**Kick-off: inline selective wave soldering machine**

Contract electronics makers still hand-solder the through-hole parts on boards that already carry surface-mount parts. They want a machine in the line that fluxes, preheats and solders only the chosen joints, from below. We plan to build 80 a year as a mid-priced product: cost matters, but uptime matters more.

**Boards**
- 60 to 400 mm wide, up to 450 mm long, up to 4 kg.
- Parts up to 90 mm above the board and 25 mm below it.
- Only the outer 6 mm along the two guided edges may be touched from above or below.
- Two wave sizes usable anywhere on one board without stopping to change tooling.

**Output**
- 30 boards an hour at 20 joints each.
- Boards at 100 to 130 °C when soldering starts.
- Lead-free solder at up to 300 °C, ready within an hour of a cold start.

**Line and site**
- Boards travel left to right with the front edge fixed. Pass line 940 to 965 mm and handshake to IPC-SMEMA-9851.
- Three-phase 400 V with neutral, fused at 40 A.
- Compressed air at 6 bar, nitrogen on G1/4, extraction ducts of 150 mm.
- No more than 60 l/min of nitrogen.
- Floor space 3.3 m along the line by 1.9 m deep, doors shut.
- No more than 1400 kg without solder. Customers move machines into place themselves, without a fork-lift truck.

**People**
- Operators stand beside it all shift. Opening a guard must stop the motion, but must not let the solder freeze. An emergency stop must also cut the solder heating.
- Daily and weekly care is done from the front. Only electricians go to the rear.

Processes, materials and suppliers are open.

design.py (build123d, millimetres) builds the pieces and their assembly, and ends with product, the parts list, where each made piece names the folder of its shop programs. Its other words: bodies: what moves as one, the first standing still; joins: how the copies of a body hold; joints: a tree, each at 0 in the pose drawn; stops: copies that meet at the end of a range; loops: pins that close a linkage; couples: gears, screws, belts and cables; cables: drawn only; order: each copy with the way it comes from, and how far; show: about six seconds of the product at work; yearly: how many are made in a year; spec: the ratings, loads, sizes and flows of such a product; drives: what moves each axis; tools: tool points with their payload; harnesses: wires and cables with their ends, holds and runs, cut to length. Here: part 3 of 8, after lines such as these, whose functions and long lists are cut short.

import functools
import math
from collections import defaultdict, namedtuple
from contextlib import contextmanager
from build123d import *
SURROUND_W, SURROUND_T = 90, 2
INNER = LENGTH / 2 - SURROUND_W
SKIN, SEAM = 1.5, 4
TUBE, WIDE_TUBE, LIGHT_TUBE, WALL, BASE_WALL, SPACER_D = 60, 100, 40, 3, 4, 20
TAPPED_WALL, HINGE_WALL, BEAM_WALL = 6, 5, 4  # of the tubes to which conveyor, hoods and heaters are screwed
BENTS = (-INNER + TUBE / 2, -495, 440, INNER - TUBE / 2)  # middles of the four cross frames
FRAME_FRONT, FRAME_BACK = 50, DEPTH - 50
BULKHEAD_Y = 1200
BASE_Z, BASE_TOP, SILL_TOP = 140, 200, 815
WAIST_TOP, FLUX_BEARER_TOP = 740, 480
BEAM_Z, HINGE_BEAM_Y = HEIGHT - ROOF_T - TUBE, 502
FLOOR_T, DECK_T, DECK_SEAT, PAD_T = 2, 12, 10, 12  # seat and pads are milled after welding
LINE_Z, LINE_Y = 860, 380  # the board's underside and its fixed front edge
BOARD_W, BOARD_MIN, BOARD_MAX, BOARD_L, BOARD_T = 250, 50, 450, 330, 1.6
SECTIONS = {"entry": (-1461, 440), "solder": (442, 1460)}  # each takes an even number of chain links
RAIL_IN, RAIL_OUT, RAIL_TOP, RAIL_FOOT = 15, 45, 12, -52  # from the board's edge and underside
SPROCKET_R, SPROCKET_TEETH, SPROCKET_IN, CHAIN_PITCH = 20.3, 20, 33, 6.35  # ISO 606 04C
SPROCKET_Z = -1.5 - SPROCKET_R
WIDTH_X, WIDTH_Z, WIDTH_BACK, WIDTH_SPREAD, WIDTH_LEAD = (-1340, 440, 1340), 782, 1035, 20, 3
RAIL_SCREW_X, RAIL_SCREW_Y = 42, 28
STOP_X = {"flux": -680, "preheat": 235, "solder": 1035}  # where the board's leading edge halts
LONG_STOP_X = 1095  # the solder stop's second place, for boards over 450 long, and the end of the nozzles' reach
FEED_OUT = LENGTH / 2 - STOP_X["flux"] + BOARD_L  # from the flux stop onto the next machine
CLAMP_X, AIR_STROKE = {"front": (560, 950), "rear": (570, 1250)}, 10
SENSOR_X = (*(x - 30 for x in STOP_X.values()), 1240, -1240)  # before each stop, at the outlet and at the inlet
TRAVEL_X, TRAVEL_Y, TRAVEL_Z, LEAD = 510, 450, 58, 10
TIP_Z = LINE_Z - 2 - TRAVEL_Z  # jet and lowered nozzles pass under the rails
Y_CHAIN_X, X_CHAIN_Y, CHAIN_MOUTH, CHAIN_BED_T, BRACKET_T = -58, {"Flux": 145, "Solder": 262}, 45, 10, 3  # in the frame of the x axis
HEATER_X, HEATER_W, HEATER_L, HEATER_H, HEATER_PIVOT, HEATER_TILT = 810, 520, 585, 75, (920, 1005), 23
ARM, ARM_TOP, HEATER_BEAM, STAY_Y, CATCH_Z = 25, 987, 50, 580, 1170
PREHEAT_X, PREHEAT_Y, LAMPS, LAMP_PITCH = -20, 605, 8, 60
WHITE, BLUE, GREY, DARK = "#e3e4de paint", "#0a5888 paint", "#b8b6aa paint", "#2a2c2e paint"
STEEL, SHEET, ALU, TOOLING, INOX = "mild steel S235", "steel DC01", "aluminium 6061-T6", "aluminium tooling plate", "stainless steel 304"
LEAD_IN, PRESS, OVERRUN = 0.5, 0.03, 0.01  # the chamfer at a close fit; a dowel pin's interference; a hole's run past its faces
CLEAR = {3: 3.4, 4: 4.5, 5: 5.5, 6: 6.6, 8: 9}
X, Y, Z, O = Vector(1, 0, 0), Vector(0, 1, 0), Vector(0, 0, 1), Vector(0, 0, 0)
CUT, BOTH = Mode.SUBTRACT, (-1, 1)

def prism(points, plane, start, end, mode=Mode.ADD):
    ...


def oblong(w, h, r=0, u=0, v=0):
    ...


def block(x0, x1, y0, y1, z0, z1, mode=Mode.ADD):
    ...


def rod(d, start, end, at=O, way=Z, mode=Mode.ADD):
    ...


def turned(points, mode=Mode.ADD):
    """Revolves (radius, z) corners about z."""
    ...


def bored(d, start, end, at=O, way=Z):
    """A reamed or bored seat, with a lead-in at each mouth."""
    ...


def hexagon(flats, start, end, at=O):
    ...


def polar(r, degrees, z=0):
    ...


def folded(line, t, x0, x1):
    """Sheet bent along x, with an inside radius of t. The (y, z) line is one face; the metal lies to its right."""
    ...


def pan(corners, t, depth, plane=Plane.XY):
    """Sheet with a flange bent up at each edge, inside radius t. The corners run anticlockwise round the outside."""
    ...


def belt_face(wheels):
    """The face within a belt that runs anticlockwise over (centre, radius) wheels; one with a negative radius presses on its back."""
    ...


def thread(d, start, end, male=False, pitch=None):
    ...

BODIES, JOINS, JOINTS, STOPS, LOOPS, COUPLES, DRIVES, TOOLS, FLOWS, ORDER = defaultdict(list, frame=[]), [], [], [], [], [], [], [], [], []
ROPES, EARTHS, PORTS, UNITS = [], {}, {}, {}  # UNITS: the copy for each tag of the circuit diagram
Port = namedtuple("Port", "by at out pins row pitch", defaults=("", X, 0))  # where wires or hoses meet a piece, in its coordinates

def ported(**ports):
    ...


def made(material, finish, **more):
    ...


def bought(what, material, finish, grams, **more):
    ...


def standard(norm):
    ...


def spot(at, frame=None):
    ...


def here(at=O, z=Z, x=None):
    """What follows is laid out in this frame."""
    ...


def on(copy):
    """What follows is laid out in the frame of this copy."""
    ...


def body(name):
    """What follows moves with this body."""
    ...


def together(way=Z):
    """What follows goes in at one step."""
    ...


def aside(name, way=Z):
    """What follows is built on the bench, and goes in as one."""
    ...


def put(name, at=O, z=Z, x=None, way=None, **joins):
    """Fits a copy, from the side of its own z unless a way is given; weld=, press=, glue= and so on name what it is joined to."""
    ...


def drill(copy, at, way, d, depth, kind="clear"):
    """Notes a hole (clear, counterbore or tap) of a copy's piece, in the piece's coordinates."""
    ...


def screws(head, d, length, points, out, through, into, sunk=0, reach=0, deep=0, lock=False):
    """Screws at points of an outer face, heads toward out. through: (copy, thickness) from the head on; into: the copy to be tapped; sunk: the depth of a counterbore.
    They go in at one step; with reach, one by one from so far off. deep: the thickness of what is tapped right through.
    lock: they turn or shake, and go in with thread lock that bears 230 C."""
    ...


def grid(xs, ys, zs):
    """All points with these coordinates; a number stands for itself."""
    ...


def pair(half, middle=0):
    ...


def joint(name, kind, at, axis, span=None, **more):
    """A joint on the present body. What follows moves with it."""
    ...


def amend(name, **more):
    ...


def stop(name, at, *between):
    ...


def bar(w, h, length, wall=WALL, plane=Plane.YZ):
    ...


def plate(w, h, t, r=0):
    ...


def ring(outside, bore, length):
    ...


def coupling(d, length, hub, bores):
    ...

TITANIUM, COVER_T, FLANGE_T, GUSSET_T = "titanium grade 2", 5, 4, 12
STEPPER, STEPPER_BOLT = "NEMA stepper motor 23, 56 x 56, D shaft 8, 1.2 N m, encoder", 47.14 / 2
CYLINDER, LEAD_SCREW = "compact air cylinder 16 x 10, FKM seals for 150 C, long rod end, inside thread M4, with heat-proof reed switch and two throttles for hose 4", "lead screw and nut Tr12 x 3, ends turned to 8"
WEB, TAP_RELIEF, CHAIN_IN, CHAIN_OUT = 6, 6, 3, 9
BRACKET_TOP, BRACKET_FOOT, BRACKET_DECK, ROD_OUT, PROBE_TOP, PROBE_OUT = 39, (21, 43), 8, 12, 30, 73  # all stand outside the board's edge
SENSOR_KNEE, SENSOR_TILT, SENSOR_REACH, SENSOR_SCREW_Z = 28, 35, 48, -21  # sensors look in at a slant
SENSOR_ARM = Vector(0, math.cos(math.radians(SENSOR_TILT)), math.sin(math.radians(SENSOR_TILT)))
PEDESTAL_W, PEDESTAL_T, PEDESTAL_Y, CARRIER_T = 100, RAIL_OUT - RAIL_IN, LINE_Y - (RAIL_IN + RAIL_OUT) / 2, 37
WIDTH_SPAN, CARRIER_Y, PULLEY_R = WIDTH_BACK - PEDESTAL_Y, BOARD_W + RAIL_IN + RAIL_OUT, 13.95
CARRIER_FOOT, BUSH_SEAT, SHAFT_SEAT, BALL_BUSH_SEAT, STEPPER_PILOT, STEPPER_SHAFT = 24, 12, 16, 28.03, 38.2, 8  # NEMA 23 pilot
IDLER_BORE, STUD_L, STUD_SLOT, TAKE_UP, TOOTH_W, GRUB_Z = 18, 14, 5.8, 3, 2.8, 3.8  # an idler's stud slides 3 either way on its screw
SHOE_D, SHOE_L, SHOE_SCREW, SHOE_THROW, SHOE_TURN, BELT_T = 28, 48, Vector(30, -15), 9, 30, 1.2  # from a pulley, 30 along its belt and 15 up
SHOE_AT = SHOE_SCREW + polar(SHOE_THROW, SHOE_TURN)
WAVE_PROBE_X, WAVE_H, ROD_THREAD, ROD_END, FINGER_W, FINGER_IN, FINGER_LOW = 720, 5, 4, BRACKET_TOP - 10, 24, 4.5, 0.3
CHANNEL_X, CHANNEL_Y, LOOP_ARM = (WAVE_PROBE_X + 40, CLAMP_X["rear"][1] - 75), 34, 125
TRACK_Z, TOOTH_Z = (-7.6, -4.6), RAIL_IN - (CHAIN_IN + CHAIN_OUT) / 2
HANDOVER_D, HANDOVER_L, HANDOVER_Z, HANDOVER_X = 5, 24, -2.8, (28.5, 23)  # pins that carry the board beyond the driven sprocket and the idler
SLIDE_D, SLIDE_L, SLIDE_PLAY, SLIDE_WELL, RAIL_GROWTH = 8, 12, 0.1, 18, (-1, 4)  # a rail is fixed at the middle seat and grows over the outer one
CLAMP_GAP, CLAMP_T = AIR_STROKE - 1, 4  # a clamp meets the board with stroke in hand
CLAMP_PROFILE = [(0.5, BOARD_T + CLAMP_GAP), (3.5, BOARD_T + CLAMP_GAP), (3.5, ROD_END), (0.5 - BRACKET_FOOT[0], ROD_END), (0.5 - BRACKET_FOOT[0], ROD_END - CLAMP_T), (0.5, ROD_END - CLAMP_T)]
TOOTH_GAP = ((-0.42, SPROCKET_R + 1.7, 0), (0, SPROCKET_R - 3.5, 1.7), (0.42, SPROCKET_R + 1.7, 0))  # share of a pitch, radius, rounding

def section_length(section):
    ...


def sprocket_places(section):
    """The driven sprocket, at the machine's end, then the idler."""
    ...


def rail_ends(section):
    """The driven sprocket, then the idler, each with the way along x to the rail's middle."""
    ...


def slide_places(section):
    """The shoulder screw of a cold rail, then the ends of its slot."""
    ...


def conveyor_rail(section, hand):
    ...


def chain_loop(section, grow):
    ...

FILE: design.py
def pin_chain(section):
    span = section_length(section) - 2 * SPROCKET_IN
    with BuildPart() as chain:
        for z in (-CHAIN_OUT, -CHAIN_IN - 1.4):
            for grow, mode in ((3, Mode.ADD), (-3, CUT)):
                extrude(Pos(0, 0, z) * chain_loop(section, grow), amount=1.4, dir=Z, mode=mode)
        count = int((span - 40) / (4 * CHAIN_PITCH))
        add([Solid.make_cylinder(1.5, CHAIN_OUT + 3.5, Plane((span / 2 + 4 * CHAIN_PITCH * (k - count / 2), SPROCKET_R, 0.5 - CHAIN_OUT))) for k in range(count + 1)])
    return chain.part


def sprocket_blank():
    """Teeth for ISO 606 04C between two rims that carry the side plates; z = 0 is the rail's inner face."""
    step = 2 * math.pi / SPROCKET_TEETH
    rod(2 * (SPROCKET_R - 3), 0.5, RAIL_IN - CHAIN_IN)
    prism([(r * math.cos((k + a) * step), r * math.sin((k + a) * step), root) for k in range(SPROCKET_TEETH) for a, r, root in TOOTH_GAP], Plane.XY, *pair(TOOTH_W / 2, TOOTH_Z))


@made("aluminium 6063-T6", "aluminium")
def make_front_entry_rail():
    return conveyor_rail("entry", -1)


@made("aluminium 6063-T6", "aluminium")
def make_rear_entry_rail():
    return conveyor_rail("entry", 1)


@made("aluminium 6063-T6", "aluminium")
def make_front_solder_rail():
    return conveyor_rail("solder", -1)


@made("aluminium 6063-T6", "aluminium")
def make_rear_solder_rail():
    return conveyor_rail("solder", 1)


@bought("stainless roller chain 04C with extended pins 3 x 7, 600 links", INOX, "stainless steel", 680)
def make_entry_chain():
    return pin_chain("entry")


@bought("stainless roller chain 04C with extended pins 3 x 7, 322 links", INOX, "stainless steel", 365)
def make_solder_chain():
    return pin_chain("solder")


@standard("ISO2338 5x24")
def make_handover_pin():
    return ring(HANDOVER_D, 0, HANDOVER_L)


@bought("shoulder screw 8 x 12, M6, ISO 7379, 12.9", "steel C45", "blackened steel", 12, threads=[thread(6, O, (0, 0, -11), True)])
def make_rail_shoulder_screw():
    with BuildPart() as screw:
        turned([(0, -11), (2.3, -11), (3, -10.3), (3, 0), (SLIDE_D / 2, 0), (SLIDE_D / 2, SLIDE_L), (6.5, SLIDE_L), (6.5, SLIDE_L + 5.5, 0.6), (0, SLIDE_L + 5.5)])
        with BuildSketch(Plane.XY.offset(SLIDE_L + 5.5)):
            RegularPolygon(2, 6, major_radius=False)
        extrude(amount=-3.3, mode=CUT)
    return screw.part


@made("stainless steel 303", "stainless steel")
def make_drive_sprocket():
    with BuildPart() as sprocket:
        sprocket_blank()
        bored(STEPPER_SHAFT, 0.5, RAIL_IN - CHAIN_IN)
    return sprocket.part


@made("bronze CuSn12", "bronze")
def make_idler_sprocket():
    with BuildPart() as sprocket:
        sprocket_blank()
        bored(IDLER_BORE, 0.5, RAIL_IN - CHAIN_IN)
    return sprocket.part


@made("stainless steel 303", "stainless steel")
def make_idler_stud():
    r = IDLER_BORE / 2 - 0.03
    with BuildPart() as stud:
        turned([(0, 0), (r - 0.3, 0), (r, 0.3), (r, 12.3), (r + 3, 12.3), (r + 3, STUD_L), (0, STUD_L)])
        with BuildSketch():
            SlotCenterToCenter(2 * TAKE_UP, STUD_SLOT)
        extrude(amount=STUD_L, mode=CUT)
    return stud.part


@bought(STEPPER, "laminated steel", "black paint", 760)
@ported(leads=Port("lead", (0, 0, -56), -Z))
def make_stepper():
    with BuildPart() as case:
        prism(oblong(56.4, 56.4, 4), Plane.XY, -56, 0)
        for at in grid(pair(27), pair(27), 0):
            rod(19, -56, -5, at, mode=CUT)
        rod(38.1, 0, 1.6)
        rod(8.1, -42, 2, mode=CUT)
    return case.part


@bought(STEPPER, "stainless steel 303", "ground steel", 25)
def make_stepper_shaft():
    with BuildPart() as shaft:
        rod(8, -40, 21)
        block(3.5, 5, -4, 4, 6, 21, CUT)
    return shaft.part


def fit_stepper(seat, rotor, **joins):
    """With its flange at the origin."""
    with together(-Z * 30):
        case = put("Stepper")
        with body(rotor):
            shaft = put("Stepper shaft", **joins)
    screws("Cap", 4, 10, grid(pair(STEPPER_BOLT), pair(STEPPER_BOLT), -5), -Z, [(case, 5)], seat, deep=WEB)
    return case, shaft


def pedestal():
    with BuildPart() as piece:
        block(*pair(PEDESTAL_W / 2), *pair(PEDESTAL_T / 2), WAIST_TOP - WIDTH_Z, LINE_Z + RAIL_FOOT - WIDTH_Z)
        block(*pair(PEDESTAL_W / 2), -35, 35, WAIST_TOP - WIDTH_Z, WAIST_TOP - WIDTH_Z + 8)
        bored(BUSH_SEAT, *pair(PEDESTAL_T / 2), -X * WIDTH_SPREAD, Y)
        bored(SHAFT_SEAT, *pair(PEDESTAL_T / 2), X * WIDTH_SPREAD, Y)
    return piece.part


@made(ALU, "aluminium")
def make_front_pedestal():
    return pedestal()


@made(ALU, "aluminium")
def make_rear_pedestal():
    return pedestal()


@made(ALU, "aluminium")
def make_rail_carrier():
    with BuildPart() as carrier:
        block(*pair(PEDESTAL_W / 2), *pair(CARRIER_T / 2), -CARRIER_FOOT, LINE_Z + RAIL_FOOT - WIDTH_Z)
        rod(20.2, *pair(CARRIER_T), -X * WIDTH_SPREAD, Y, CUT)
        bored(BALL_BUSH_SEAT, *pair(CARRIER_T / 2), X * WIDTH_SPREAD, Y)
    return carrier.part


@bought("hardened and ground shaft 16 h6 x 715", "bearing steel", "ground steel", 1130)
def make_width_shaft():
    return ring(15.99, 0, WIDTH_SPAN + PEDESTAL_T)


@bought("set collar 16 x 34 x 13, tapped M6", "steel C45", "blackened steel", 65)
def make_width_stop_collar():
    return ring(34, 16, 13)


@bought("linear ball bush 16 x 28 x 37, standard, 774 N", "bearing steel", "ground steel", 69)
def make_width_ball_bush():
    return ring(28, 16.05, CARRIER_T)


@bought("flanged sintered bronze bush 8 x 12 x 12, flange 16 x 2", "sintered bronze", "bronze", 7)
def make_width_screw_bush():
    r = (BUSH_SEAT + 0.04) / 2  # s7
    with BuildPart() as bush:
        turned([(4.03, -10), (r, -10), (r, 0), (8, 0), (8, 2), (4.03, 2)])
    return bush.part


WIDTH_THREAD = WIDTH_SPAN - PEDESTAL_T - 4.4


@bought(LEAD_SCREW, "steel C45", "bright steel", 500, threads=[thread(12, O, (0, 0, WIDTH_THREAD), True, WIDTH_LEAD)])
def make_width_screw():
    with BuildPart() as screw:
        rod(8, -56.2, WIDTH_THREAD + 82)
        rod(12, 0, WIDTH_THREAD)
    return screw.part


@bought(LEAD_SCREW, "bronze CuSn12", "bronze", 95, threads=[thread(12, (0, 0, -25), (0, 0, 5), pitch=WIDTH_LEAD)])
def make_width_nut():
    with BuildPart() as nut:
        turned([(6, -25), (10, -25), (10, 0), (21, 0), (21, 5), (6, 5)])
    return nut.part


@bought("timing pulley HTD 3M, 30 teeth, 9 mm belt, bore 8", "aluminium", "aluminium", 24)
def make_width_pulley():
    with BuildPart() as pulley:
        turned([(4, 0), (10, 0), (10, 7.5), (16, 7.5), (16, 8.7), (PULLEY_R, 8.7), (PULLEY_R, 19), (16, 19), (16, 20.2), (4, 20.2)])
        with Locations((0, 0, 13.85)), PolarLocations(PULLEY_R - 0.3, 30):
            Cylinder(0.95, 10.3, mode=CUT)
    return pulley.part


def width_belt(i):
    with BuildPart() as belt:
        for t, mode in ((BELT_T, Mode.ADD), (0, CUT)):
            wheels = [(O, PULLEY_R + t), (SHOE_AT, t - BELT_T - SHOE_D / 2), (X * (WIDTH_X[i + 1] - WIDTH_X[i]), PULLEY_R + t)]
            extrude(belt_face(wheels), amount=4.5, both=True, mode=mode)
    return belt.part


@made(ALU, "grey steel")
def make_belt_shoe():
    return ring(SHOE_D, 0, SHOE_L)  # turned about its off-centre screw, it takes a belt from 3 slack to 7 stretched


@bought("timing belt HTD 3M, 9 wide, 3654 long", "rubber CR", "black rubber", 85)
def make_long_width_belt():
    return width_belt(0)


@bought("timing belt HTD 3M, 9 wide, 1893 long", "rubber CR", "black rubber", 44)
def make_short_width_belt():
    return width_belt(1)


@bought("bellows coupling 2 N m, 25 x 32, clamp hubs 8", "aluminium and steel", "aluminium", 30)
def make_width_coupling():
    return coupling(25, 32, 11, (8, 8))


@made(ALU, "aluminium")
def make_width_motor_bracket():
    with BuildPart() as bracket:
        prism([(-40, WIDTH_Z - WAIST_TOP), (58, WIDTH_Z - WAIST_TOP), (58, -100, 6), (-40, -100, 6)], Plane.XY, 0, WEB)
        block(-40, 58, WIDTH_Z - WAIST_TOP, WIDTH_Z - WAIST_TOP - 8, 0, 32)
        rod(STEPPER_PILOT, 0, WEB, mode=CUT)
    return bracket.part


@bought(CYLINDER, "aluminium", "aluminium", 81)
@ported(air=Port("fitting", (0, -26, 23), -Y, "", Z, 28), reed=Port("lead", (16, 0, 36), X))
def make_air_cylinder():
    with BuildPart() as barrel:
        prism(oblong(29, 29, 3), Plane.XY, 0, 45)
        rod(8.1, 0, 32, mode=CUT)
        for z in (9, 37):
            rod(9, 14, 26, Z * z, -Y)
            rod(4, 16, 26, Z * z, -Y, CUT)
        block(14, 16, -2, 2, 15, 40)  # reed switch
    return barrel.part


@bought(CYLINDER, "stainless steel 303", "ground steel", 14, threads=[thread(ROD_THREAD, (0, 0, -10), O)])
def make_air_cylinder_rod():
    with BuildPart() as piston:
        rod(8, -10, 32)
        rod(ROD_THREAD, -10, 0, mode=CUT)
    return piston.part


def rail_bracket(top, tip):
    """Stands on a rail at -y, behind the clamp bar. Its deck ends so far outside the board's edge."""
    near, far = BRACKET_FOOT if tip < BRACKET_FOOT[0] else BRACKET_FOOT[::-1]
    with BuildPart() as bracket:
        prism([(-far, RAIL_TOP), (-near, RAIL_TOP), (-near, top - BRACKET_DECK), (-tip, top - BRACKET_DECK), (-tip, top), (-far, top)], Plane.YZ, -18, 18)
    return bracket.part


@made(ALU, "aluminium")
def make_cylinder_bracket():
    with BuildPart() as bracket:
        add(rail_bracket(BRACKET_TOP, ROD_OUT - 15))
        rod(10, RAIL_TOP, BRACKET_TOP, -Y * ROD_OUT, mode=CUT)
    return bracket.part


@made(ALU, "aluminium", threads=[thread(12, (0, -PROBE_OUT, PROBE_TOP), (0, -PROBE_OUT, PROBE_TOP - BRACKET_DECK), pitch=1)])
def make_sensor_bracket():
    return rail_bracket(PROBE_TOP, PROBE_OUT + 15)


SENSOR_SEAT, SENSOR_UP = Vector(0, -RAIL_OUT - BRACKET_T, SENSOR_KNEE) + SENSOR_ARM * SENSOR_REACH, X.cross(SENSOR_ARM)


@made(INOX, "stainless steel", threads=[thread(12, SENSOR_SEAT, SENSOR_SEAT - SENSOR_UP * BRACKET_T, pitch=1)])
def make_sensor_holder():
    back, tip = -RAIL_OUT - BRACKET_T, SENSOR_SEAT + SENSOR_ARM * 11
    with BuildPart() as holder:  # on the outside of the front rail
        folded([(back, SENSOR_SCREW_Z - 8), (back, SENSOR_KNEE), (tip.Y, tip.Z)], BRACKET_T, -11, 11)
    return holder.part


@bought("wave height electrode 24 V, titanium needle 2 in ceramic, M12 x 1 with lock nut", TITANIUM, "blackened steel", 25, threads=[thread(12, O, (0, 0, -10), True, 1)])
@ported(lead=Port("lead", (0, 0, 12), Z))
def make_wave_probe():
    tip = TIP_Z + TRAVEL_Z + WAVE_H - LINE_Z - PROBE_TOP
    with BuildPart() as probe:  # the pump speeds up under it until the wave touches the needle
        turned([(0, tip), (1, tip + 3), (1, -10), (6, -10), (6, 12, 1), (0, 12)])
        hexagon(17, 0, 4)
    return probe.part


@bought("photoelectric sensor with glass-fibre head M12 x 1 for 200 C and lock nut, diffuse, 24 V PNP", "brass", "chrome", 25, threads=[thread(12, (0, 0, -8), O, True, 1)])
@ported(lead=Port("lead", (0, 0, 42), Z))
def make_board_sensor():
    with BuildPart() as sensor:
        turned([(0, -8), (6, -8), (6, 30), (5, 30), (5, 42, 1), (0, 42)])
        hexagon(17, 0, 4)
    return sensor.part


@made(INOX, "stainless steel")
def make_board_stop_finger():
    with BuildPart() as finger:  # drops before the board's bare edge strip; its tail runs on the bracket's foot and keeps it from turning
        folded([(0.3 - BRACKET_FOOT[0], ROD_END), (FINGER_IN, ROD_END), (FINGER_IN, FINGER_LOW + AIR_STROKE)], BRACKET_T, *pair(FINGER_W / 2))
    return finger.part


def clamp_bar(side, end):
    with BuildPart() as piece:  # from its first cylinder
        prism(CLAMP_PROFILE, Plane.YZ, -15, end - CLAMP_X[side][0])
    return piece.part


@made(ALU, "aluminium")
def make_front_clamp_bar():
    return clamp_bar("front", STOP_X["solder"] - 5)


@made(ALU, "aluminium")
def make_rear_clamp_bar():
    return clamp_bar("rear", CLAMP_X["rear"][1] + 15)


@made(INOX, "stainless steel")
def make_rail_cable_channel():
    return channel(24, 14, CHANNEL_X[1] - CHANNEL_X[0], 1)  # keeps the rear rail's leads off the wave


@made(SHEET, DARK)
def make_loop_arm():
    with BuildPart() as arm:  # from it the rear rail's cables hang in the surround
        prism(oblong(LOOP_ARM + 34, 30, 4, LOOP_ARM / 2), Plane.XY, *pair(BRACKET_T / 2))
    return arm.part


@bought("circuit board to be soldered, 330 x 250", "FR4", "green plastic", 450, prop=True)
def make_work_board():
    with BuildPart() as board:
        block(-BOARD_L, 0, 0, BOARD_W, 0, BOARD_T)
        for y in pair(90, BOARD_W / 2):
            block(-250, -80, y - 3, y + 3, BOARD_T, 10)
        for at in grid((-90, -165, -240), pair(35, BOARD_W / 2), 0):
            rod(25, BOARD_T, 32, at)
    return board.part


def bracket_screws(x, z):
    return grid(pair(11, x), -sum(BRACKET_FOOT) / 2, z)


def fit_cylinders(rail, mover, places, piece, t):
    """The piece, t thick, is screwed under the rods on the bench; then the brackets go onto a rail at -y."""
    joint(mover, "slide", (places[0], -ROD_OUT, BRACKET_TOP), -Z, (0, AIR_STROKE))
    brackets = []
    with aside(mover, Z * 60):
        with body(mover):
            carried = put(piece, X * min(places))
        for k, x in enumerate(places, 1):
            with here((x, -ROD_OUT, 0)):
                with aside(f"{mover} cylinder {k}"):
                    brackets.append(put("Cylinder bracket", Y * ROD_OUT))
                    with together(), here(Z * BRACKET_TOP):
                        barrel = put("Air cylinder")
                        with body(mover):
                            piston = put("Air cylinder rod")
                    screws("Cap", 3, 50, [(9 * side, 9 * side, BRACKET_TOP + 45) for side in BOTH], Z, [(barrel, 45)], brackets[-1])
                with body(mover):
                    screws("Button", 4, 12, [Z * (ROD_END - t)], -Z, [(carried, t)], None, lock=True)
    for x, bracket in zip(places, brackets):
        screws("Cap", 5, 30, bracket_screws(x, BRACKET_TOP), Z, [(bracket, BRACKET_TOP - RAIL_TOP)], rail, 6)
    DRIVES.append({"joint": mover, "by": [barrel, piston], "rated": 100 * len(places), "peak": 120 * len(places), "speed": 100, "brake": False})  # at 5 bar


def fit_rail(section, hand, seats):
    """A rail with its chain and motor, on the seats that lie under it."""
    (start, end), side = SECTIONS[section], "front" if hand < 0 else "rear"
    name, (driven, idle), inward = f"{side} {section} chain", sprocket_places(section), Y * -hand
    with here((start, 0, 0)), aside(name, X if start > 0 else -X):
        rail = put(f"{side.capitalize()} {section} rail")
        with here((driven, hand * RAIL_IN, SPROCKET_Z), inward, X if start > 0 else -X):
            joint(name, "hinge", O, Z * -hand)
            with here(-Z * WEB):
                case, shaft = fit_stepper(rail, name)
            with body(name):
                sprocket = put("Drive sprocket")
                screws("Set", 4, 10, [(SPROCKET_R - 3, 0, GRUB_Z)], X, [], sprocket, SPROCKET_R - 16.5, deep=SPROCKET_R - 3, lock=True)  # on the shaft's flat
        with here((idle, hand * RAIL_IN, SPROCKET_Z), inward):
            with joint(f"{name} idler", "hinge", O, Z * -hand):
                idler = put("Idler sprocket")
            stud = put("Idler stud")
            screws("Button", 5, 25, [Z * STUD_L], Z, [(stud, STUD_L)], rail, lock=True)
        for (x, way), beyond in zip(rail_ends(section), HANDOVER_X):
            at = Vector(x - way * beyond, hand * RAIL_IN, HANDOVER_Z)
            drill(rail, at, -inward, HANDOVER_D, WEB)
            put("Handover pin", at - inward * WEB, inward, glue=rail)  # retaining compound
        chain = put(f"{section.capitalize()} chain", ((min if hand > 0 else max)(driven, idle), 0, SPROCKET_Z), inward, X * hand, way="wound")  # threaded in and closed by a connecting link
    COUPLES.append({"follows": f"{name} idler", "drive": name, "between": [idler, sprocket], "belt": chain})
    DRIVES.append({"joint": name, "by": [case, shaft], "rated": 0.8, "peak": 1.2, "speed": 560, "brake": False})
    outward, foot = 1 if start > 0 else -1, (start + slide_places(section)[0], hand * RAIL_SCREW_Y, RAIL_FOOT)
    screws("Cap", 6, 70, [(WIDTH_X[1] + outward * RAIL_SCREW_X, hand * RAIL_SCREW_Y, RAIL_TOP)], Z, [(rail, RAIL_TOP - RAIL_FOOT)], seats[1], 6.5)
    put("Rail shoulder screw", foot)
    return rail


def fit_conveyor(f):
    joint("width", "slide", (0, LINE_Y + BOARD_W, WIDTH_Z), Y, (BOARD_MIN - BOARD_W, BOARD_MAX - BOARD_W))
    put("Home sensor", f["width home"], x=Y, way=-Z * 35)
    fronts, carriers, pulleys, spindles = [], [], {}, []
    for i, (x, bent) in enumerate(zip(WIDTH_X, (0, 2, 3))):
        rotor, waist = f"width screw {i + 1}", f["waist"][bent]
        with here((x, PEDESTAL_Y, WIDTH_Z)):
            lead, guide = -X * WIDTH_SPREAD, X * WIDTH_SPREAD
            joint(rotor, "hinge", lead, Y)
            with aside(f"width slide {i + 1}", X if x > 0 else -X):
                with body("width"):
                    carriers.append(put("Rail carrier", Y * CARRIER_Y))
                    put("Width ball bush", guide + Y * (CARRIER_Y - CARRIER_T / 2), Y, glue=carriers[i])  # retaining compound
                with together(Y):
                    with body(rotor):
                        spindles.append(put("Width screw", lead + Y * (PEDESTAL_T / 2 + 2.2), Y))
                    with body("width"):
                        nut = put("Width nut", lead + Y * (CARRIER_Y + CARRIER_T / 2), Y)
                with body("width"):
                    screws("Cap", 4, 12, grid(-WIDTH_SPREAD, CARRIER_Y + CARRIER_T / 2 + 5, pair(16)), Y, [(nut, 5)], carriers[i], reach=20)
                put("Width shaft", guide - Y * PEDESTAL_T / 2, Y, way=Y * 400)
                for wide, out in ((BOARD_MIN, -Y), (BOARD_MAX, Y)) if i == 2 else ():
                    with here(guide + Y * (CARRIER_Y + wide - BOARD_W) + out * CARRIER_T / 2, out):
                        screws("Set", 6, 8, [(17, 0, 6.5)], X, [], collar := put("Width stop collar", way=Z * 200), 1)
                    stop("width", wide - BOARD_W, carriers[i], collar)
                ends = []
                for piece, y, out in (("Front pedestal", 0, -Y), ("Rear pedestal", WIDTH_SPAN, Y)):
                    with aside(f"{piece.lower()} {i + 1}", out):
                        ends.append(put(piece, Y * y))
                        put("Width screw bush", lead + Y * y - out * PEDESTAL_T / 2, -out, press=ends[-1])
                screws("Set", 6, 20, [(PEDESTAL_W / 2, 0, 0)], X, [], ends[0], PEDESTAL_W / 2 - WIDTH_SPREAD - 28)  # the shaft's rear end is free to grow
            for end, y in zip(ends, (0, WIDTH_SPAN)):
                screws("Cap", 6, 16, grid(0, pair(26, y), WAIST_TOP - WIDTH_Z + 8), Z, [(end, 8)], waist, reach=90)
            fronts.append(ends[0])
            for belt in {0: (0,), 1: (0, 1), 2: (1,)}[i]:
                with body(rotor), here(lead + Y * (WIDTH_SPAN + 20 + 22 * belt)):
                    pulleys[i, belt] = put("Width pulley", z=Y)
                    screws("Set", 4, 5, [(0, 3.75, 10)], Z, [], pulleys[i, belt], 1, lock=True)
            if i < 2:
                with here(lead + Y * (WIDTH_SPAN + PEDESTAL_T / 2), Y), here(SHOE_AT, x=polar(1, SHOE_TURN)):
                    screws("Cap", 6, 60, [(-SHOE_THROW, 0, SHOE_L)], Z, [(put("Belt shoe"), SHOE_L)], ends[1], lock=True)
            else:
                with here(lead - Y * 70, Y, X):
                    with body(rotor):
                        hub = put("Width coupling", Z * 10, way=-Z, clamp=spindles[i])
                    with aside("width motor", [-Z * 30, -Y * 30, X * 200]):
                        bracket = put("Width motor bracket")
                        DRIVES.append({"joint": "width", "by": list(fit_stepper(bracket, rotor, clamp=hub)), "rated": 500, "peak": 750, "speed": 15, "brake": False})
                    screws("Cap", 6, 16, grid((22, 48), WIDTH_Z - WAIST_TOP - 8, 20), -Y, [(bracket, 8)], waist)
            COUPLES.append({"follows": rotor, "drive": "width", "ratio": -360 / WIDTH_LEAD, "between": [spindles[i], nut], "unit": True})
    for i, piece in ((1, "Short width belt"), (0, "Long width belt")):
        belt = put(piece, (WIDTH_X[i] - WIDTH_SPREAD, WIDTH_BACK + 33.85 + 22 * i, WIDTH_Z), Y, way="wound")  # slipped over its pulleys while the shoe is slack
        COUPLES.append({"follows": f"width screw {i + 1}", "drive": f"width screw {i + 2}", "between": [pulleys[i, i], pulleys[i + 1, i]], "belt": belt})

    for hand, side, seats, y in ((-1, "front", fronts, LINE_Y), (1, "rear", carriers, LINE_Y + BOARD_W)):
        with body("frame" if hand < 0 else "width"), here((0, y, LINE_Z)):
            entry, solder = (fit_rail(section, hand, seats) for section in SECTIONS)
            with here(x=X * -hand):
                fit_cylinders(solder, f"{side} clamp", [-hand * x for x in CLAMP_X[side]], f"{side.capitalize()} clamp bar", CLAMP_T)
                with here(X * -hand * WAVE_PROBE_X):  # outside the rail, one for each pot
                    screws("Cap", 5, 20, bracket_screws(0, PROBE_TOP), Z, [(put("Sensor bracket"), PROBE_TOP - RAIL_TOP)], solder, 6)
                    put("Wave probe", (0, -PROBE_OUT, PROBE_TOP))
            if hand > 0:
                screws("Button", 4, 8, grid((CHANNEL_X[0] + 12, CHANNEL_X[1] - 12), CHANNEL_Y, RAIL_TOP + 1), Z, [(put("Rail cable channel", (CHANNEL_X[0], CHANNEL_Y, RAIL_TOP)), 1)], solder, reach=80)
                for end, carrier in zip(BOTH, carriers[::2]):
                    with on(carrier):
                        arm = put("Loop arm", (end * (PEDESTAL_W + BRACKET_T) / 2, 0, -6), X, way=X * end)
                        screws("Button", 5, 10, grid(end * (PEDESTAL_W / 2 + BRACKET_T), pair(8), -6), X * end, [(arm, BRACKET_T)], carrier)
                continue
            for station, x in STOP_X.items():
                fit_cylinders(solder if station == "solder" else entry, f"{station} stop", [x + FINGER_W / 2], "Board stop finger", BRACKET_T)
            for at in bracket_screws(LONG_STOP_X + FINGER_W / 2, RAIL_TOP):
                drill(solder, at, -Z, 5, 12, "tap")
            for x in (*SENSOR_X, PYROMETER_X):
                with here(X * x):
                    holder = put("Sensor holder", way=Z)
                    screws("Button", 5, 12, [(0, -RAIL_OUT - BRACKET_T, SENSOR_SCREW_Z)], -Y, [(holder, BRACKET_T)], solder if x > SECTIONS["solder"][0] else entry, lock=True)
                    put("Pyrometer" if x == PYROMETER_X else "Board sensor", SENSOR_SEAT, SENSOR_UP)
    with here((STOP_X["flux"], LINE_Y, LINE_Z)), joint("board feed", "slide", O, X, (0, FEED_OUT), loose=True):
        TOOLS.append({"on": put("Work board", way=-X * 820), "at": spot((-BOARD_L / 2, BOARD_W / 2, BOARD_T)), "payload_kg": 5})


# ---------------------------------------------------------------- Heaters

TRAY_W, TRAY_L, TRAY_H, TRAY_Z, LAMP_Z, LAMP_CAP_X = 784, 540, 75, WAIST_TOP - TUBE + LIGHT_TUBE, 40, 358
ARM_X, BEAM_FACE, HEATER_BACK, HEATER_UNDER = HEATER_W / 2 + 3 + ARM / 2, BULKHEAD_Y - HEATER_BEAM, 20, -15
HOT_AIR_W, HOT_AIR_L, HOT_AIR_H, STAY_W, STAY_D, STAY_R, STAY_TOP = HEATER_W + 6, 500, 110, 30, 20, 2, 1200
GLASS_T, GLASS_R, COMB_T, LAMP_Y = 4, 3, 2, [LAMP_PITCH * (k - (LAMPS - 1) / 2) for k in range(LAMPS)]
WHEEL_D, WHEEL_H, WHEEL_TOP, WHEEL_HUB, INLET_D, AIR_PLATE_T, AIR_JET_D, AIR_JET_PITCH = 160, 52, -8, 24, 130, 2, 8, 42
RING_R, RING_TUBE, RING_LEG, PYROMETER_X, LAMP_PROBE_AT = 160, 8.5, 20, STOP_X["preheat"] - 70, Vector(80, TRAY_L / 2, LAMP_Z + 20)
PROBE_NUT_H = 6.5
HEATER_STRUT_X, HEATER_STRUT_FOOT, HEATER_STRUT_HEAD, HEATER_BOSS_L, HEATER_LUG_T = -HEATER_W / 2 - 27, (STAY_Y + 25, 1000), (-150, 45), 16, 12  # the head from the pivot
PANEL_W, PANEL_L, PANEL_T, PANEL_R, PANEL_RIM, PANEL_Y, PANEL_GAP, PANEL_SCREWS = 470, 480, 30, 10, 19, -300, 38, grid(pair(220), pair(225), 0)
ARM_WALL, HOT_AIR_ARM_WALL, PIVOT_PIN, PIVOT_BORE, PIVOT_BOSS, GRIP_SPAN, GRIP_Z = 2.5, 2, 10, 10.2, 22, 100, 45
BLOWER = "hot air blower motor 230 V 90 W, 2800 rpm, long shaft with cooling disc, flange 150"


@made(INOX, "stainless steel")
def make_preheat_tray():
    with BuildPart() as tray:
        pan(oblong(TRAY_W, TRAY_L), SKIN, TRAY_H)
    return tray.part


def comb(slot):
    with BuildPart() as piece:  # its teeth carry the glass
        block(*pair(COMB_T / 2), *pair(TRAY_L / 2 - 10), SKIN, TRAY_H - GLASS_T)
        for y in LAMP_Y:
            block(*pair(COMB_T / 2), *pair(slot / 2, y), LAMP_Z - 4.5, TRAY_H, CUT)
    return piece.part


@made(INOX, "stainless steel")
def make_lamp_comb():
    return comb(15.4)


@made(INOX, "stainless steel")
def make_lead_comb():
    return comb(6)  # stops the lamps endwise, and shades their leads


@bought("infrared lamp 1300 W, 400 V, heated 640, 736 long, reflector coat, screw terminals sunk 8 deep in its ceramic caps", "quartz glass", "clear", 75)
@ported(left=Port("screw", -X * (LAMP_CAP_X + 10), -X), right=Port("screw", X * (LAMP_CAP_X + 10), X))
def make_infrared_lamp():
    with BuildPart() as lamp:
        rod(11, *pair(LAMP_CAP_X - 10), way=X)
        for x in pair(LAMP_CAP_X):
            block(*pair(10, x), -7.5, 7.5, -4.5, 4.5)
    return lamp.part


@bought("hexagon weld nut M8, DIN 929, A2", INOX, "stainless steel", 6, threads=[thread(8, O, (0, 0, PROBE_NUT_H))])
def make_probe_nut():
    return panel_nut(14, 8, PROBE_NUT_H)


@bought("temperature probe K, blackened sheath 3 x 220, M8, glass-fibre cable, 800 C", INOX, "blackened steel", 35, threads=[thread(8, O, (0, 0, -7), True)])
@ported(lead=Port("lead", (0, 0, 20), Z))
def make_lamp_thermocouple():
    with BuildPart() as probe:  # lies over lamps of all three phases and warms as a board does; the limiter trips before flux can burn
        turned([(0, -220), (1.5, -220, 1), (1.5, -7), (4, -7), (4, 20, 1), (0, 20)])
        hexagon(13, 0, 6)
    return probe.part


@made("quartz glass", "clear")
def make_lamp_glass():
    return plate(TRAY_W - 4 * SKIN, TRAY_L - 4 * SKIN, GLASS_T, GLASS_R)


@made(STEEL, WHITE)
def make_hot_air_beam():
    return bar(HEATER_BEAM, HEATER_BEAM, BENTS[2] - BENTS[1] + TUBE / 2 - 1, BEAM_WALL)


@made(STEEL, GREY)
def make_top_heater_beam():
    return bar(HEATER_BEAM, HEATER_BEAM, BENTS[3] - BENTS[2] + TUBE / 2 - 1, BEAM_WALL)


@made(STEEL, WHITE)
def make_hot_air_arm():
    return bar(ARM, LIGHT_TUBE, BEAM_FACE - PREHEAT_Y + 200, HOT_AIR_ARM_WALL)


@made(STEEL, GREY)
def make_top_heater_arm():
    return bar(ARM, ARM, BEAM_FACE - STAY_Y + 20, ARM_WALL)


@made(INOX, "stainless steel")
def make_hot_air_box():
    with BuildPart() as box:
        pan(oblong(HOT_AIR_W, HOT_AIR_L), SKIN, HOT_AIR_H)
        rod(16, 0, SKIN, mode=CUT)
        for y in pair(RING_LEG):
            rod(RING_TUBE + 3, 0, SKIN, (RING_R, y, 0), mode=CUT)
    return box.part


@made(INOX, "stainless steel")
def make_air_jet_plate():
    half = HOT_AIR_L / 2 - SKIN
    jets = [at for at in GridLocations(AIR_JET_PITCH, AIR_JET_PITCH, 13, 12) if at.position.length > INLET_D / 2 + AIR_JET_D]
    with BuildPart() as sheet:  # 250 m3/h come in at the middle, and leave by the jets at 10 m/s
        folded([(half, 25), (half, 0), (-half, 0), (-half, 25)], AIR_PLATE_T, *pair(HOT_AIR_W / 2 - SKIN - 0.5))
        with BuildSketch():
            with Locations(*jets):
                Circle(AIR_JET_D / 2)
            for at in GridLocations(0, AIR_JET_D + 3, 1, 10):
                with Locations(at):
                    SlotOverall(round(2 * math.sqrt((INLET_D / 2 - 4) ** 2 - at.position.Y ** 2)), AIR_JET_D)
        extrude(amount=AIR_PLATE_T, mode=CUT)
    return sheet.part


@made(INOX, "stainless steel")
def make_fan_inlet():
    return ring(INLET_D, INLET_D - 2 * SKIN, HOT_AIR_H + WHEEL_TOP - WHEEL_H - AIR_PLATE_T - 3)


@bought(BLOWER, "aluminium and steel", "grey paint", 4100)
@ported(box=Port("lead", (0, 88, 95), Y))
def make_hot_air_blower():
    with BuildPart() as motor:
        turned([(6.1, 0), (75, 0), (75, 10), (30, 10), (30, 35), (48, 35), (48, 150, 8), (0, 150), (0, 92), (6.1, 92)])
        with Locations(Z * 90), PolarLocations(53, 24):
            Box(14, 2.5, 100)
        prism(oblong(56, 56, 5, 0, 95), Plane.XZ, -88, -38)  # terminal box
    return motor.part


def flatted(d, start, end, mode=Mode.ADD):
    with BuildSketch(Plane.XY.offset(start), mode=Mode.PRIVATE) as section:
        Circle(d / 2)
        with Locations((d - 1, 0)):
            Rectangle(d, d, mode=CUT)
    extrude(section.sketch, amount=end - start, mode=mode)


@bought(BLOWER, "stainless steel 303", "ground steel", 100)
def make_blower_shaft():
    with BuildPart() as shaft:
        rod(12, WHEEL_TOP + 1, 90)
        flatted(12, WHEEL_TOP - WHEEL_HUB + 4, WHEEL_TOP + 1)
    return shaft.part


@bought("radial fan wheel 160 x 52, 300 C, balanced, D bore 12", INOX, "stainless steel", 420)
def make_fan_wheel():
    with BuildPart() as wheel:
        rod(WHEEL_D, -1, 0)
        rod(24, -WHEEL_HUB, 0)
        with Locations(-Z * WHEEL_H / 2), PolarLocations(WHEEL_D / 2 - 7.5, 24):
            Box(14, 1, WHEEL_H - 1, rotation=(0, 0, -30))
        turned(oblong((WHEEL_D - INLET_D) / 2, 1, 0, (WHEEL_D + INLET_D) / 4, 0.5 - WHEEL_H))
        flatted(12.04, 4 - WHEEL_HUB, 0, CUT)
    return wheel.part


@bought("tubular ring heater 320, 3 turns, 400 V 4000 W, on a flange with ceramic terminals, thermocouple and thermal cut-out", INOX, "blackened steel", 1100)
@ported(power=Port("screw", (RING_R, -RING_LEG, 25), Z, "", X, 3), sensors=Port("screw", (RING_R, RING_LEG, 25), Z, "", X, 2))
def make_hot_air_heater():
    turns = [WHEEL_TOP - WHEEL_H / 2 + 18 * k for k in (-1, 0, 1)]
    with BuildPart() as heater:
        prism(oblong(26, 110, 5, RING_R), Plane.XY, -6, 0)
        for z in turns:
            with Locations(Z * z):
                Torus(RING_R, RING_TUBE / 2)
        with Locations(Z * turns[1]), PolarLocations(RING_R, 3, 60):
            Box(RING_TUBE + 4, 2, 50)
        for y in pair(RING_LEG):
            rod(RING_TUBE + 2, turns[0] - RING_TUBE, 25, (RING_R, y, 0))
    return heater.part


@made(STEEL, GREY, threads=[thread(12, (STAY_W / 2, 0, CATCH_Z - ARM_TOP), (-STAY_W / 2, 0, CATCH_Z - ARM_TOP), pitch=1.5)])
def make_heater_stay():
    return plate(STAY_W, STAY_D, STAY_TOP - ARM_TOP, STAY_R)


@made(STEEL, GREY)
def make_heater_pivot_lug():
    with BuildPart() as lug:
        prism([(-18, ARM_TOP - HEATER_PIVOT[1]), (18, ARM_TOP - HEATER_PIVOT[1]), (18, 16, 12), (-18, 16, 12)], Plane.YZ, *pair(ARM / 2))
        bored(PIVOT_PIN - PRESS, *pair(ARM / 2), way=X)
    return lug.part


@made(STEEL, GREY)
def make_heater_rest():
    return plate(15, 20, 15)


@standard("ISO2338 10x40")
def make_heater_pivot_pin():
    return ring(PIVOT_PIN, 0, 40)


@made(INOX, "stainless steel")
def make_top_heater_shell():
    with BuildPart() as shell:  # about its pivot
        pan(oblong(HEATER_W, HEATER_L), SKIN, HEATER_H, Plane((0, HEATER_BACK - HEATER_L / 2, HEATER_UNDER + HEATER_H), x_dir=X, z_dir=-Z))
        rod(PIVOT_BOSS + 0.2, *pair(HEATER_W), way=X, mode=CUT)
    return shell.part


@made(INOX, "stainless steel")
def make_heater_pivot_boss():
    return ring(PIVOT_BOSS, PIVOT_BORE, 15)


@bought("dark infrared heating panel 470 x 480, 400 V 3000 W, with thermocouple and thermal cut-out", INOX, "black paint", 4800)
@ported(leads=Port("lead", (0, PANEL_L / 2, -PANEL_GAP - PANEL_T / 2), Y))
def make_top_heater_panel():
    with BuildPart() as panel:
        prism(oblong(PANEL_W, PANEL_L, PANEL_R), Plane.XY, -PANEL_GAP - PANEL_T, -PANEL_GAP)
    return panel.part


def panel_bed():
    """Open at the rear, for the leads."""
    return oblong(PANEL_W + 2, PANEL_L + 2 + 4 * PANEL_R, PANEL_R + 1, 0, 2 * PANEL_R)


@made("ceramic fibre board", "white")
def make_top_heater_insulation():
    with BuildPart() as board:  # the panel lies in it, so that it neither touches nor sees the shell, which stays near 130 C
        prism(oblong(PANEL_W + 2 * PANEL_RIM, PANEL_L + PANEL_RIM, 0, 0, -PANEL_RIM / 2), Plane.XY, -PANEL_GAP - PANEL_T, 0)
        prism(panel_bed(), Plane.XY, -PANEL_GAP - PANEL_T, -PANEL_GAP, CUT)
    return board.part


@bought("infrared pyrometer head M12 x 1 with lock nut, 0 to 300 C, 24 V, bears 180 C", INOX, "stainless steel", 40, threads=[thread(12, (0, 0, -8), O, True, 1)])
@ported(lead=Port("lead", (0, 0, 20), Z))
def make_pyrometer():
    with BuildPart() as head:
        turned([(0, -8), (6, -8), (6, 4), (7, 4), (7, 20, 1), (0, 20)])
        hexagon(17, 0, 4)
    return head.part


def bow_handle(span, high, d):
    with BuildPart() as handle:
        with BuildLine(Plane.XZ):
            FilletPolyline((-span / 2, 0), (-span / 2, high), (span / 2, high), (span / 2, 0), radius=16)
        with BuildSketch(), Locations((-span / 2, 0)):
            Circle(d / 2)
        sweep()
    return handle.part


@bought("oven bow handle 100 x 60 with knuckle guard, tapped M5, heat resistant", "bakelite", "black plastic", 85)
def make_heater_handle():
    with BuildPart() as handle:
        add(bow_handle(GRIP_SPAN, 60, 14))
        prism(oblong(GRIP_SPAN + 24, 40, 10), Plane.XY, 8, 11)  # keeps the fingers off the hot shell
    return handle.part


@made(INOX, "stainless steel", threads=[thread(6, (0, 0, HEATER_BOSS_L), O)])
def make_heater_strut_boss():
    return ring(18, 0, HEATER_BOSS_L)


@made(STEEL, GREY, threads=[thread(6, O, (HEATER_LUG_T, 0, 0))])
def make_heater_strut_lug():
    back, foot = STAY_Y + STAY_D / 2 - HEATER_STRUT_FOOT[0], ARM_TOP - HEATER_STRUT_FOOT[1]
    with BuildPart() as lug:
        prism([(back, foot), (12, foot), (12, 12, 8), (back, 12)], Plane.YZ, 0, HEATER_LUG_T)
    return lug.part


PLUNGER = "index plunger M12 x 1.5, pin 6, stroke 8"

@bought(PLUNGER, "steel C45", "blackened steel", 30, threads=[thread(12, O, (0, 0, -STAY_W), True, 1.5)])
def make_heater_catch_body():
    with BuildPart() as sleeve:
        turned([(3.05, -STAY_W), (6, -STAY_W), (6, 0), (8, 0), (8, 6), (3.05, 6)])
    return sleeve.part


@bought(PLUNGER, "steel C45", "black plastic", 20)
def make_heater_catch_pin():
    with BuildPart() as pin:
        turned([(0, -STAY_W - 8), (3, -STAY_W - 8, 0.8), (3, 6), (7, 6), (7, 14), (12.5, 18), (12.5, 24, 2), (0, 24)])
    return pin.part


def fit_preheater(f):
    with here((PREHEAT_X, PREHEAT_Y, TRAY_Z)):
        with aside("preheat tray", [Z * 110, -Y * 1000]):
            tray = put("Preheat tray")
            combs = [put("Lamp comb", X * x, weld=tray) for x in pair(LAMP_CAP_X)]
            for x in pair(LAMP_CAP_X + 12):
                put("Lead comb", X * x, weld=tray)
            EARTHS[tray] = put("Earth stud", (0, TRAY_L / 2, LAMP_Z), Y, -Z, weld=tray)
            put("Probe nut", LAMP_PROBE_AT, Y, weld=tray)
            drill(tray, LAMP_PROBE_AT, -Y, CLEAR[8], SKIN)
        for bearer, y in zip(f["preheat"], pair(180)):
            screws("Button", 5, 8, [(0, y, SKIN)], Z, [(tray, SKIN)], bearer)  # its ends are free to grow
        with together():
            for y in LAMP_Y:
                put("Infrared lamp", (0, y, LAMP_Z), rests=combs)
        put("Lamp thermocouple", LAMP_PROBE_AT + Y * PROBE_NUT_H, Y, way=Y * 230)
        put("Lamp glass", Z * (TRAY_H - GLASS_T), rests=combs)


def fit_upper_heaters(f):
    beam_at = Vector(0, BULKHEAD_Y - HEATER_BEAM / 2, ARM_TOP - HEATER_BEAM / 2)
    lift = 24
    with aside("hot air unit", [-Y, -Z * 22, -X * 2000]):
        beam = put("Hot air beam", beam_at + X * (BENTS[1] - TUBE / 2) + Z * lift)
        arms = [put("Hot air arm", (x, BEAM_FACE, ARM_TOP + lift - HEATER_BEAM / 2), x=-Y, way=-Y, weld=beam) for x in pair(ARM_X, PREHEAT_X)]
        with here((PREHEAT_X, PREHEAT_Y, ARM_TOP + lift - LIGHT_TUBE)):
            box = put("Hot air box", Z * HOT_AIR_H, -Z, way=Z)
            for arm, side in zip(arms, BOTH):
                screws("Button", 4, 8, grid(side * (HOT_AIR_W / 2 - SKIN), pair(170), 15), X * -side, [(box, SKIN)], arm, lock=True)
            with here(Z * HOT_AIR_H):
                with together():
                    blower = put("Hot air blower")
                    with joint("hot air fan", "hinge", O, -Z):
                        shaft = put("Blower shaft")
                screws("Button", 5, 8, grid(pair(45), pair(45), -SKIN), -Z, [(box, SKIN)], blower, lock=True)
                with body("hot air fan"):
                    screws("Cap", 6, 16, [Z * (WHEEL_TOP - WHEEL_HUB)], -Z, [(put("Fan wheel", Z * WHEEL_TOP, way=-Z), 4)], shaft, reach=100, lock=True)
                screws("Button", 5, 8, grid(RING_R, pair(44), 0), Z, [(box, SKIN)], put("Hot air heater", -Z * SKIN, way=-Z * 140), deep=6, lock=True)
                DRIVES.append({"joint": "hot air fan", "by": [blower, shaft], "rated": 0.3, "peak": 0.6, "speed": 16800, "brake": False})
            with aside("air jet plate", -Z):
                floor = put("Air jet plate")
                put("Fan inlet", Z * AIR_PLATE_T, weld=floor)
            for side in BOTH:
                screws("Button", 4, 8, grid(pair(180), side * HOT_AIR_L / 2, 15), Y * side, [(box, SKIN)], floor, lock=True)
    for i in (1, 2):
        screws("Cap", 6, 12, grid(BENTS[i] - 14, BEAM_FACE, pair(11, beam_at.Z + lift)), -Y, [(beam, HEATER_BEAM)], f["middle"][i], HEATER_BEAM - BEAM_WALL, reach=120)

    tilted = Pos(0, *HEATER_PIVOT) * Rot(-HEATER_TILT, 0, 0)
    heel = (tilted * Pos(0, HEATER_BACK, HEATER_UNDER)).position
    with aside("top heater frame", [-Y * 10, X * 1000]):
        beam, lugs = put("Top heater beam", beam_at + X * (BENTS[2] + 1)), []
        for side in BOTH:
            with here(X * HEATER_X):
                arm = put("Top heater arm", (side * ARM_X, BEAM_FACE, ARM_TOP - ARM / 2), x=-Y, way=-Y, weld=beam)
                lugs.append(put("Heater pivot lug", (side * ARM_X, *HEATER_PIVOT), weld=arm))
                stay = put("Heater stay", (side * (HEATER_W / 2 + 3 + STAY_W / 2), STAY_Y, ARM_TOP), weld=arm)
                if side < 0:
                    put("Heater strut lug", (HEATER_STRUT_X + BALL_RISE, *HEATER_STRUT_FOOT), weld=[arm, stay])
                rests = [put("Heater rest", (side * (HEATER_W / 2 - 4.5), y, z - 15), way=X * -side, weld=arm)
                         for y, z in ((STAY_Y + 40, HEATER_PIVOT[1] + HEATER_UNDER), (heel.Y, heel.Z))]
    for i, x in ((2, 14), (3, 0)):
        screws("Cap", 6, 12, grid(BENTS[i] + x, BEAM_FACE, pair(11, beam_at.Z)), -Y, [(beam, HEATER_BEAM)], f["middle"][i], HEATER_BEAM - BEAM_WALL, reach=877)
    with here(X * HEATER_X):
        with joint("top heater", "hinge", (0, *HEATER_PIVOT), -X, (-HEATER_TILT, 0), after={"heater catch": 8}), aside("heater cassette", [Z * 10, -Y * 195, Z * 100, -Y * 800]), here(tilted):
            shell = put("Top heater shell")
            for side in BOTH:
                put("Heater pivot boss", X * side * (ARM_X - ARM / 2 - 0.3), X * -side, weld=shell)
            put("Heater strut boss", (-HEATER_W / 2, *HEATER_STRUT_HEAD), -X, weld=shell)
            with here((0, HEATER_BACK - HEATER_L, HEATER_UNDER + GRIP_Z), -Y):
                screws("Button", 5, 10, grid(pair(GRIP_SPAN / 2), 0, -SKIN), -Z, [(shell, SKIN)], put("Heater handle"), reach=60)
            with here((0, PANEL_Y, HEATER_UNDER + HEATER_H - SKIN)):
                board = put("Top heater insulation", way=-Z)
                screws("Cap", 8, 50, [(x, y, SKIN) for x, y, _ in PANEL_SCREWS], Z, [(shell, SKIN), (board, PANEL_GAP)], put("Top heater panel", way=-Z))
        for side, lug in zip(BOTH, lugs):
            put("Heater pivot pin", (side * (ARM_X - 28), *HEATER_PIVOT), X * side, press=lug)
        # The cassette weighs 38 N m. The spring gives 43 raised, so that it stays up when the catch is drawn, and 26 lowered.
        fit_gas_spring("Heater", "top heater", "left", Vector(HEATER_STRUT_X, *HEATER_STRUT_FOOT), (tilted * Pos(HEATER_STRUT_X, *HEATER_STRUT_HEAD)).position, -X, -X * 30)
        with here((HEATER_W / 2 + 3 + STAY_W, STAY_Y, CATCH_Z), X):
            drill(shell, O, -Z, 6.2, STAY_W + 8)
            with together():
                put("Heater catch body")
                with joint("heater catch", "slide", O, Z, (0, 8)):
                    amend("top heater", holds_by=[put("Heater catch pin"), shell])
    stop("top heater", -HEATER_TILT, shell, rests[0])
    stop("top heater", 0, shell, rests[1])


# ---------------------------------------------------------------- Electrical room
# A unit stands on z = 0, on its plate or its rail, and is drawn as seen from the rear doors: x to the right, y up.

BULKHEAD_Z, BACKPLATE_Z, BACKPLATE_T = (BASE_TOP + DECK_T + 2, BEAM_Z - 2), (300, 1260), 3
BULKHEAD_FACE, BAFFLE_Y, PLATE_FACE, HOLLOW_X = BULKHEAD_Y + 2, BULKHEAD_Y + 13, BULKHEAD_Y + TUBE + BACKPLATE_T, INNER + SURROUND_W / 2 - SURROUND_T
DUCT_W, DUCT_D, DUCT_T, DUCT_HALF, DUCT_LANE, SLOT_W, SLOT_PITCH, SLOT_FOOT = 80, 100, 2, 1320, 45, 8, 25, 12
DUCT_Z, DUCT_LINKS, DUCT_DROPS = (650, 970), (-1200, -380, 380, 1200), {-1200: 440, 530: 320}  # two level ducts, those between them, and the feet of two that go down
DUCT_SCREWS = [*((x, z) for x in (-1250, -560, 100, 1250) for z in DUCT_Z), (max(DUCT_DROPS), 360)]
DIN_L = {"Mounting rail": 660, "Long mounting rail": 720}
DRIVE_Z, GEAR_Z, DIN_W, DIN_H, DIN_T, CATCH = 1170, sum(DUCT_Z) / 2, 35, 7.5, 1, 0.5  # IEC 60715 TH 35-7.5
GEAR = {  # rail units: width, height, depth, height of the nose, depth of the shoulders; terminals above and below
    "Main contactor": (55, 114, 130, 68, 91, "1 3 5 21 A1", "2 4 6 22 A2"),
    "Heater contactor": (55, 114, 130, 68, 91, "1 3 5 21 A1", "2 4 6 22 A2"),
    "Pot contactor": (36, 85, 68, 45, 44, "1 3 A1", "2 4 A2"),
    "Drive contactor": (54, 85, 97, 51, 68, "1 3 5 7 21 A1", "2 4 6 8 22 A2"),
    "Lamp breaker": (53.4, 85, 68, 45, 44, "1 3 5", "2 4 6"),
    "Triple breaker": (53.4, 85, 68, 45, 44, "1 3 5", "2 4 6"),
    "Single breaker": (17.8, 85, 68, 45, 44, "1", "2"),
    "Control breaker": (17.8, 85, 68, 45, 44, "1", "2"),
    "Power supply": (85, 125, 128, 100, 100, "+ + - - - -", "L N PE"),
    "Triple solid state relay": (70, 100, 120, 50, 100, "1 3 5 A1 A2", "2 4 6"),
    "Twin solid state relay": (45, 100, 100, 50, 80, "1 A1 A3 A2", "2 4"),
    "Temperature controller": (85, 100, 85, 60, 60, "+24V 0V A B Y1 Y2 Y3 Y4 Y5 Y6 Y7 COM", " ".join(f"K{k}+ K{k}-" for k in range(1, 7)) + " P+ PYRO P-"),
    "Temperature limiter": (45, 100, 85, 60, 60, "+24V 0V 13 14 23 24", "K1+ K1- K2+ K2- K3+ K3-"),
    "Safety relay": (160, 100, 115, 70, 85, "+24V 0V 14 Y1 Y2 23 24 34 44 G1 G2", " ".join(f"S{k}{pin}" for k in range(1, 13) for pin in range(1, 5))),
}
TERMINAL_ROWS = {  # pitch and nets; terminals of one net are bridged
    "Earth terminals": (10.2, "N N N PE PE PE PE PE"),
    "Drive terminals": (6.2, " ".join(["N PE"] * 9)),
    "Outlet terminals": (6.2, "L N PE L N PE L N PE PE L N PE PE L N PE PE"),
    "Heater terminals": (6.2, "AIR1 AIR2 AIR3 PE L N PE HOT1 HOT2 HOT2 HOT3 TOP1 TOP2 TOP3 PE POT1 WELL1 N PE POT2 WELL2 N PE"),
    "Lamp terminals": (6.2, "LAMP1 " * 5 + "LAMP2 " * 6 + "LAMP3 " * 5 + "PE"),
}
IO_W, IO_H, IO_T, IO_R, IO_SEAT, PLUG_PITCH, PLUG_GAP, PLUG_IN = 250, 107.5, 1.6, 2, 10, 3.81, 8, 8
IO_PLUGS = {  # the board's sockets along its lower and its upper edge, each with its nets
    -1: {"J1": "+24V SENSE1 0V +24V SENSE2 0V +24V SENSE3 0V +24V SENSE4 0V WAVE1 0V", "J2": "+24V REED1 +24V REED2 +24V REED3 +24V REED4 +24V REED5",
         "J3": "+24V REED6 +24V REED7 0V WAVE2", "J4": "LEVEL1 0V LEVEL2 0V", "J5": "+24V TANK 0V", "J6": "+24V FLOW 0V SAFE JET", "J7": "SAFE FEED1 SAFE FEED2"},
    1: {"J8": "BUSA BUSB", "J9": "READY1 READY2 +24V UP", "J10": "OFFER1 OFFER2 +24V DOWN", "J11": "+24V EXHAUST", "J12": "+24V AIR +24V GAS +24V PURGE",
        "J13": "SAFE +24V HEAT", "J14": "SAFE VALVE1 VALVE2 VALVE3 VALVE4 VALVE5 SAFE BACK1 BACK2 BACK3 BACK4 BACK5", "J15": "+24V RED AMBER GREEN", "J16": "VIN 0V"},
}
GROMMETS = {5: 8, 8: 12, 12: 16, 15: 20, 19: 25, 24: 30, 28: 35, 32: 40}  # bore: hole
CROSS_TRAY_W, CROSS_TRAY_H, CROSS_TRAY_Y, SILL_TRAY_W, SILL_TRAY_H, SILL_TRAY_END, SILL_TRAY_GAP = 70, 55, (280, 1080), 32, 48, 1230, 60
SILL_BACK, SILL_UNDER = FRAME_FRONT + WIDE_TUBE, SILL_TOP - TUBE
SILL_LANE, OVER_PLATE = SILL_BACK + SILL_TRAY_W / 2 - 1, BACKPLATE_Z[1] + 32
ISOLATOR_Z, GLAND_Z, HANDSHAKE_Z, INLET_Z, G_QUARTER = 880, 600, 330, {"air": 500, "nitrogen": 390}, (13.16, 1.337)  # ISO 228 G1/4
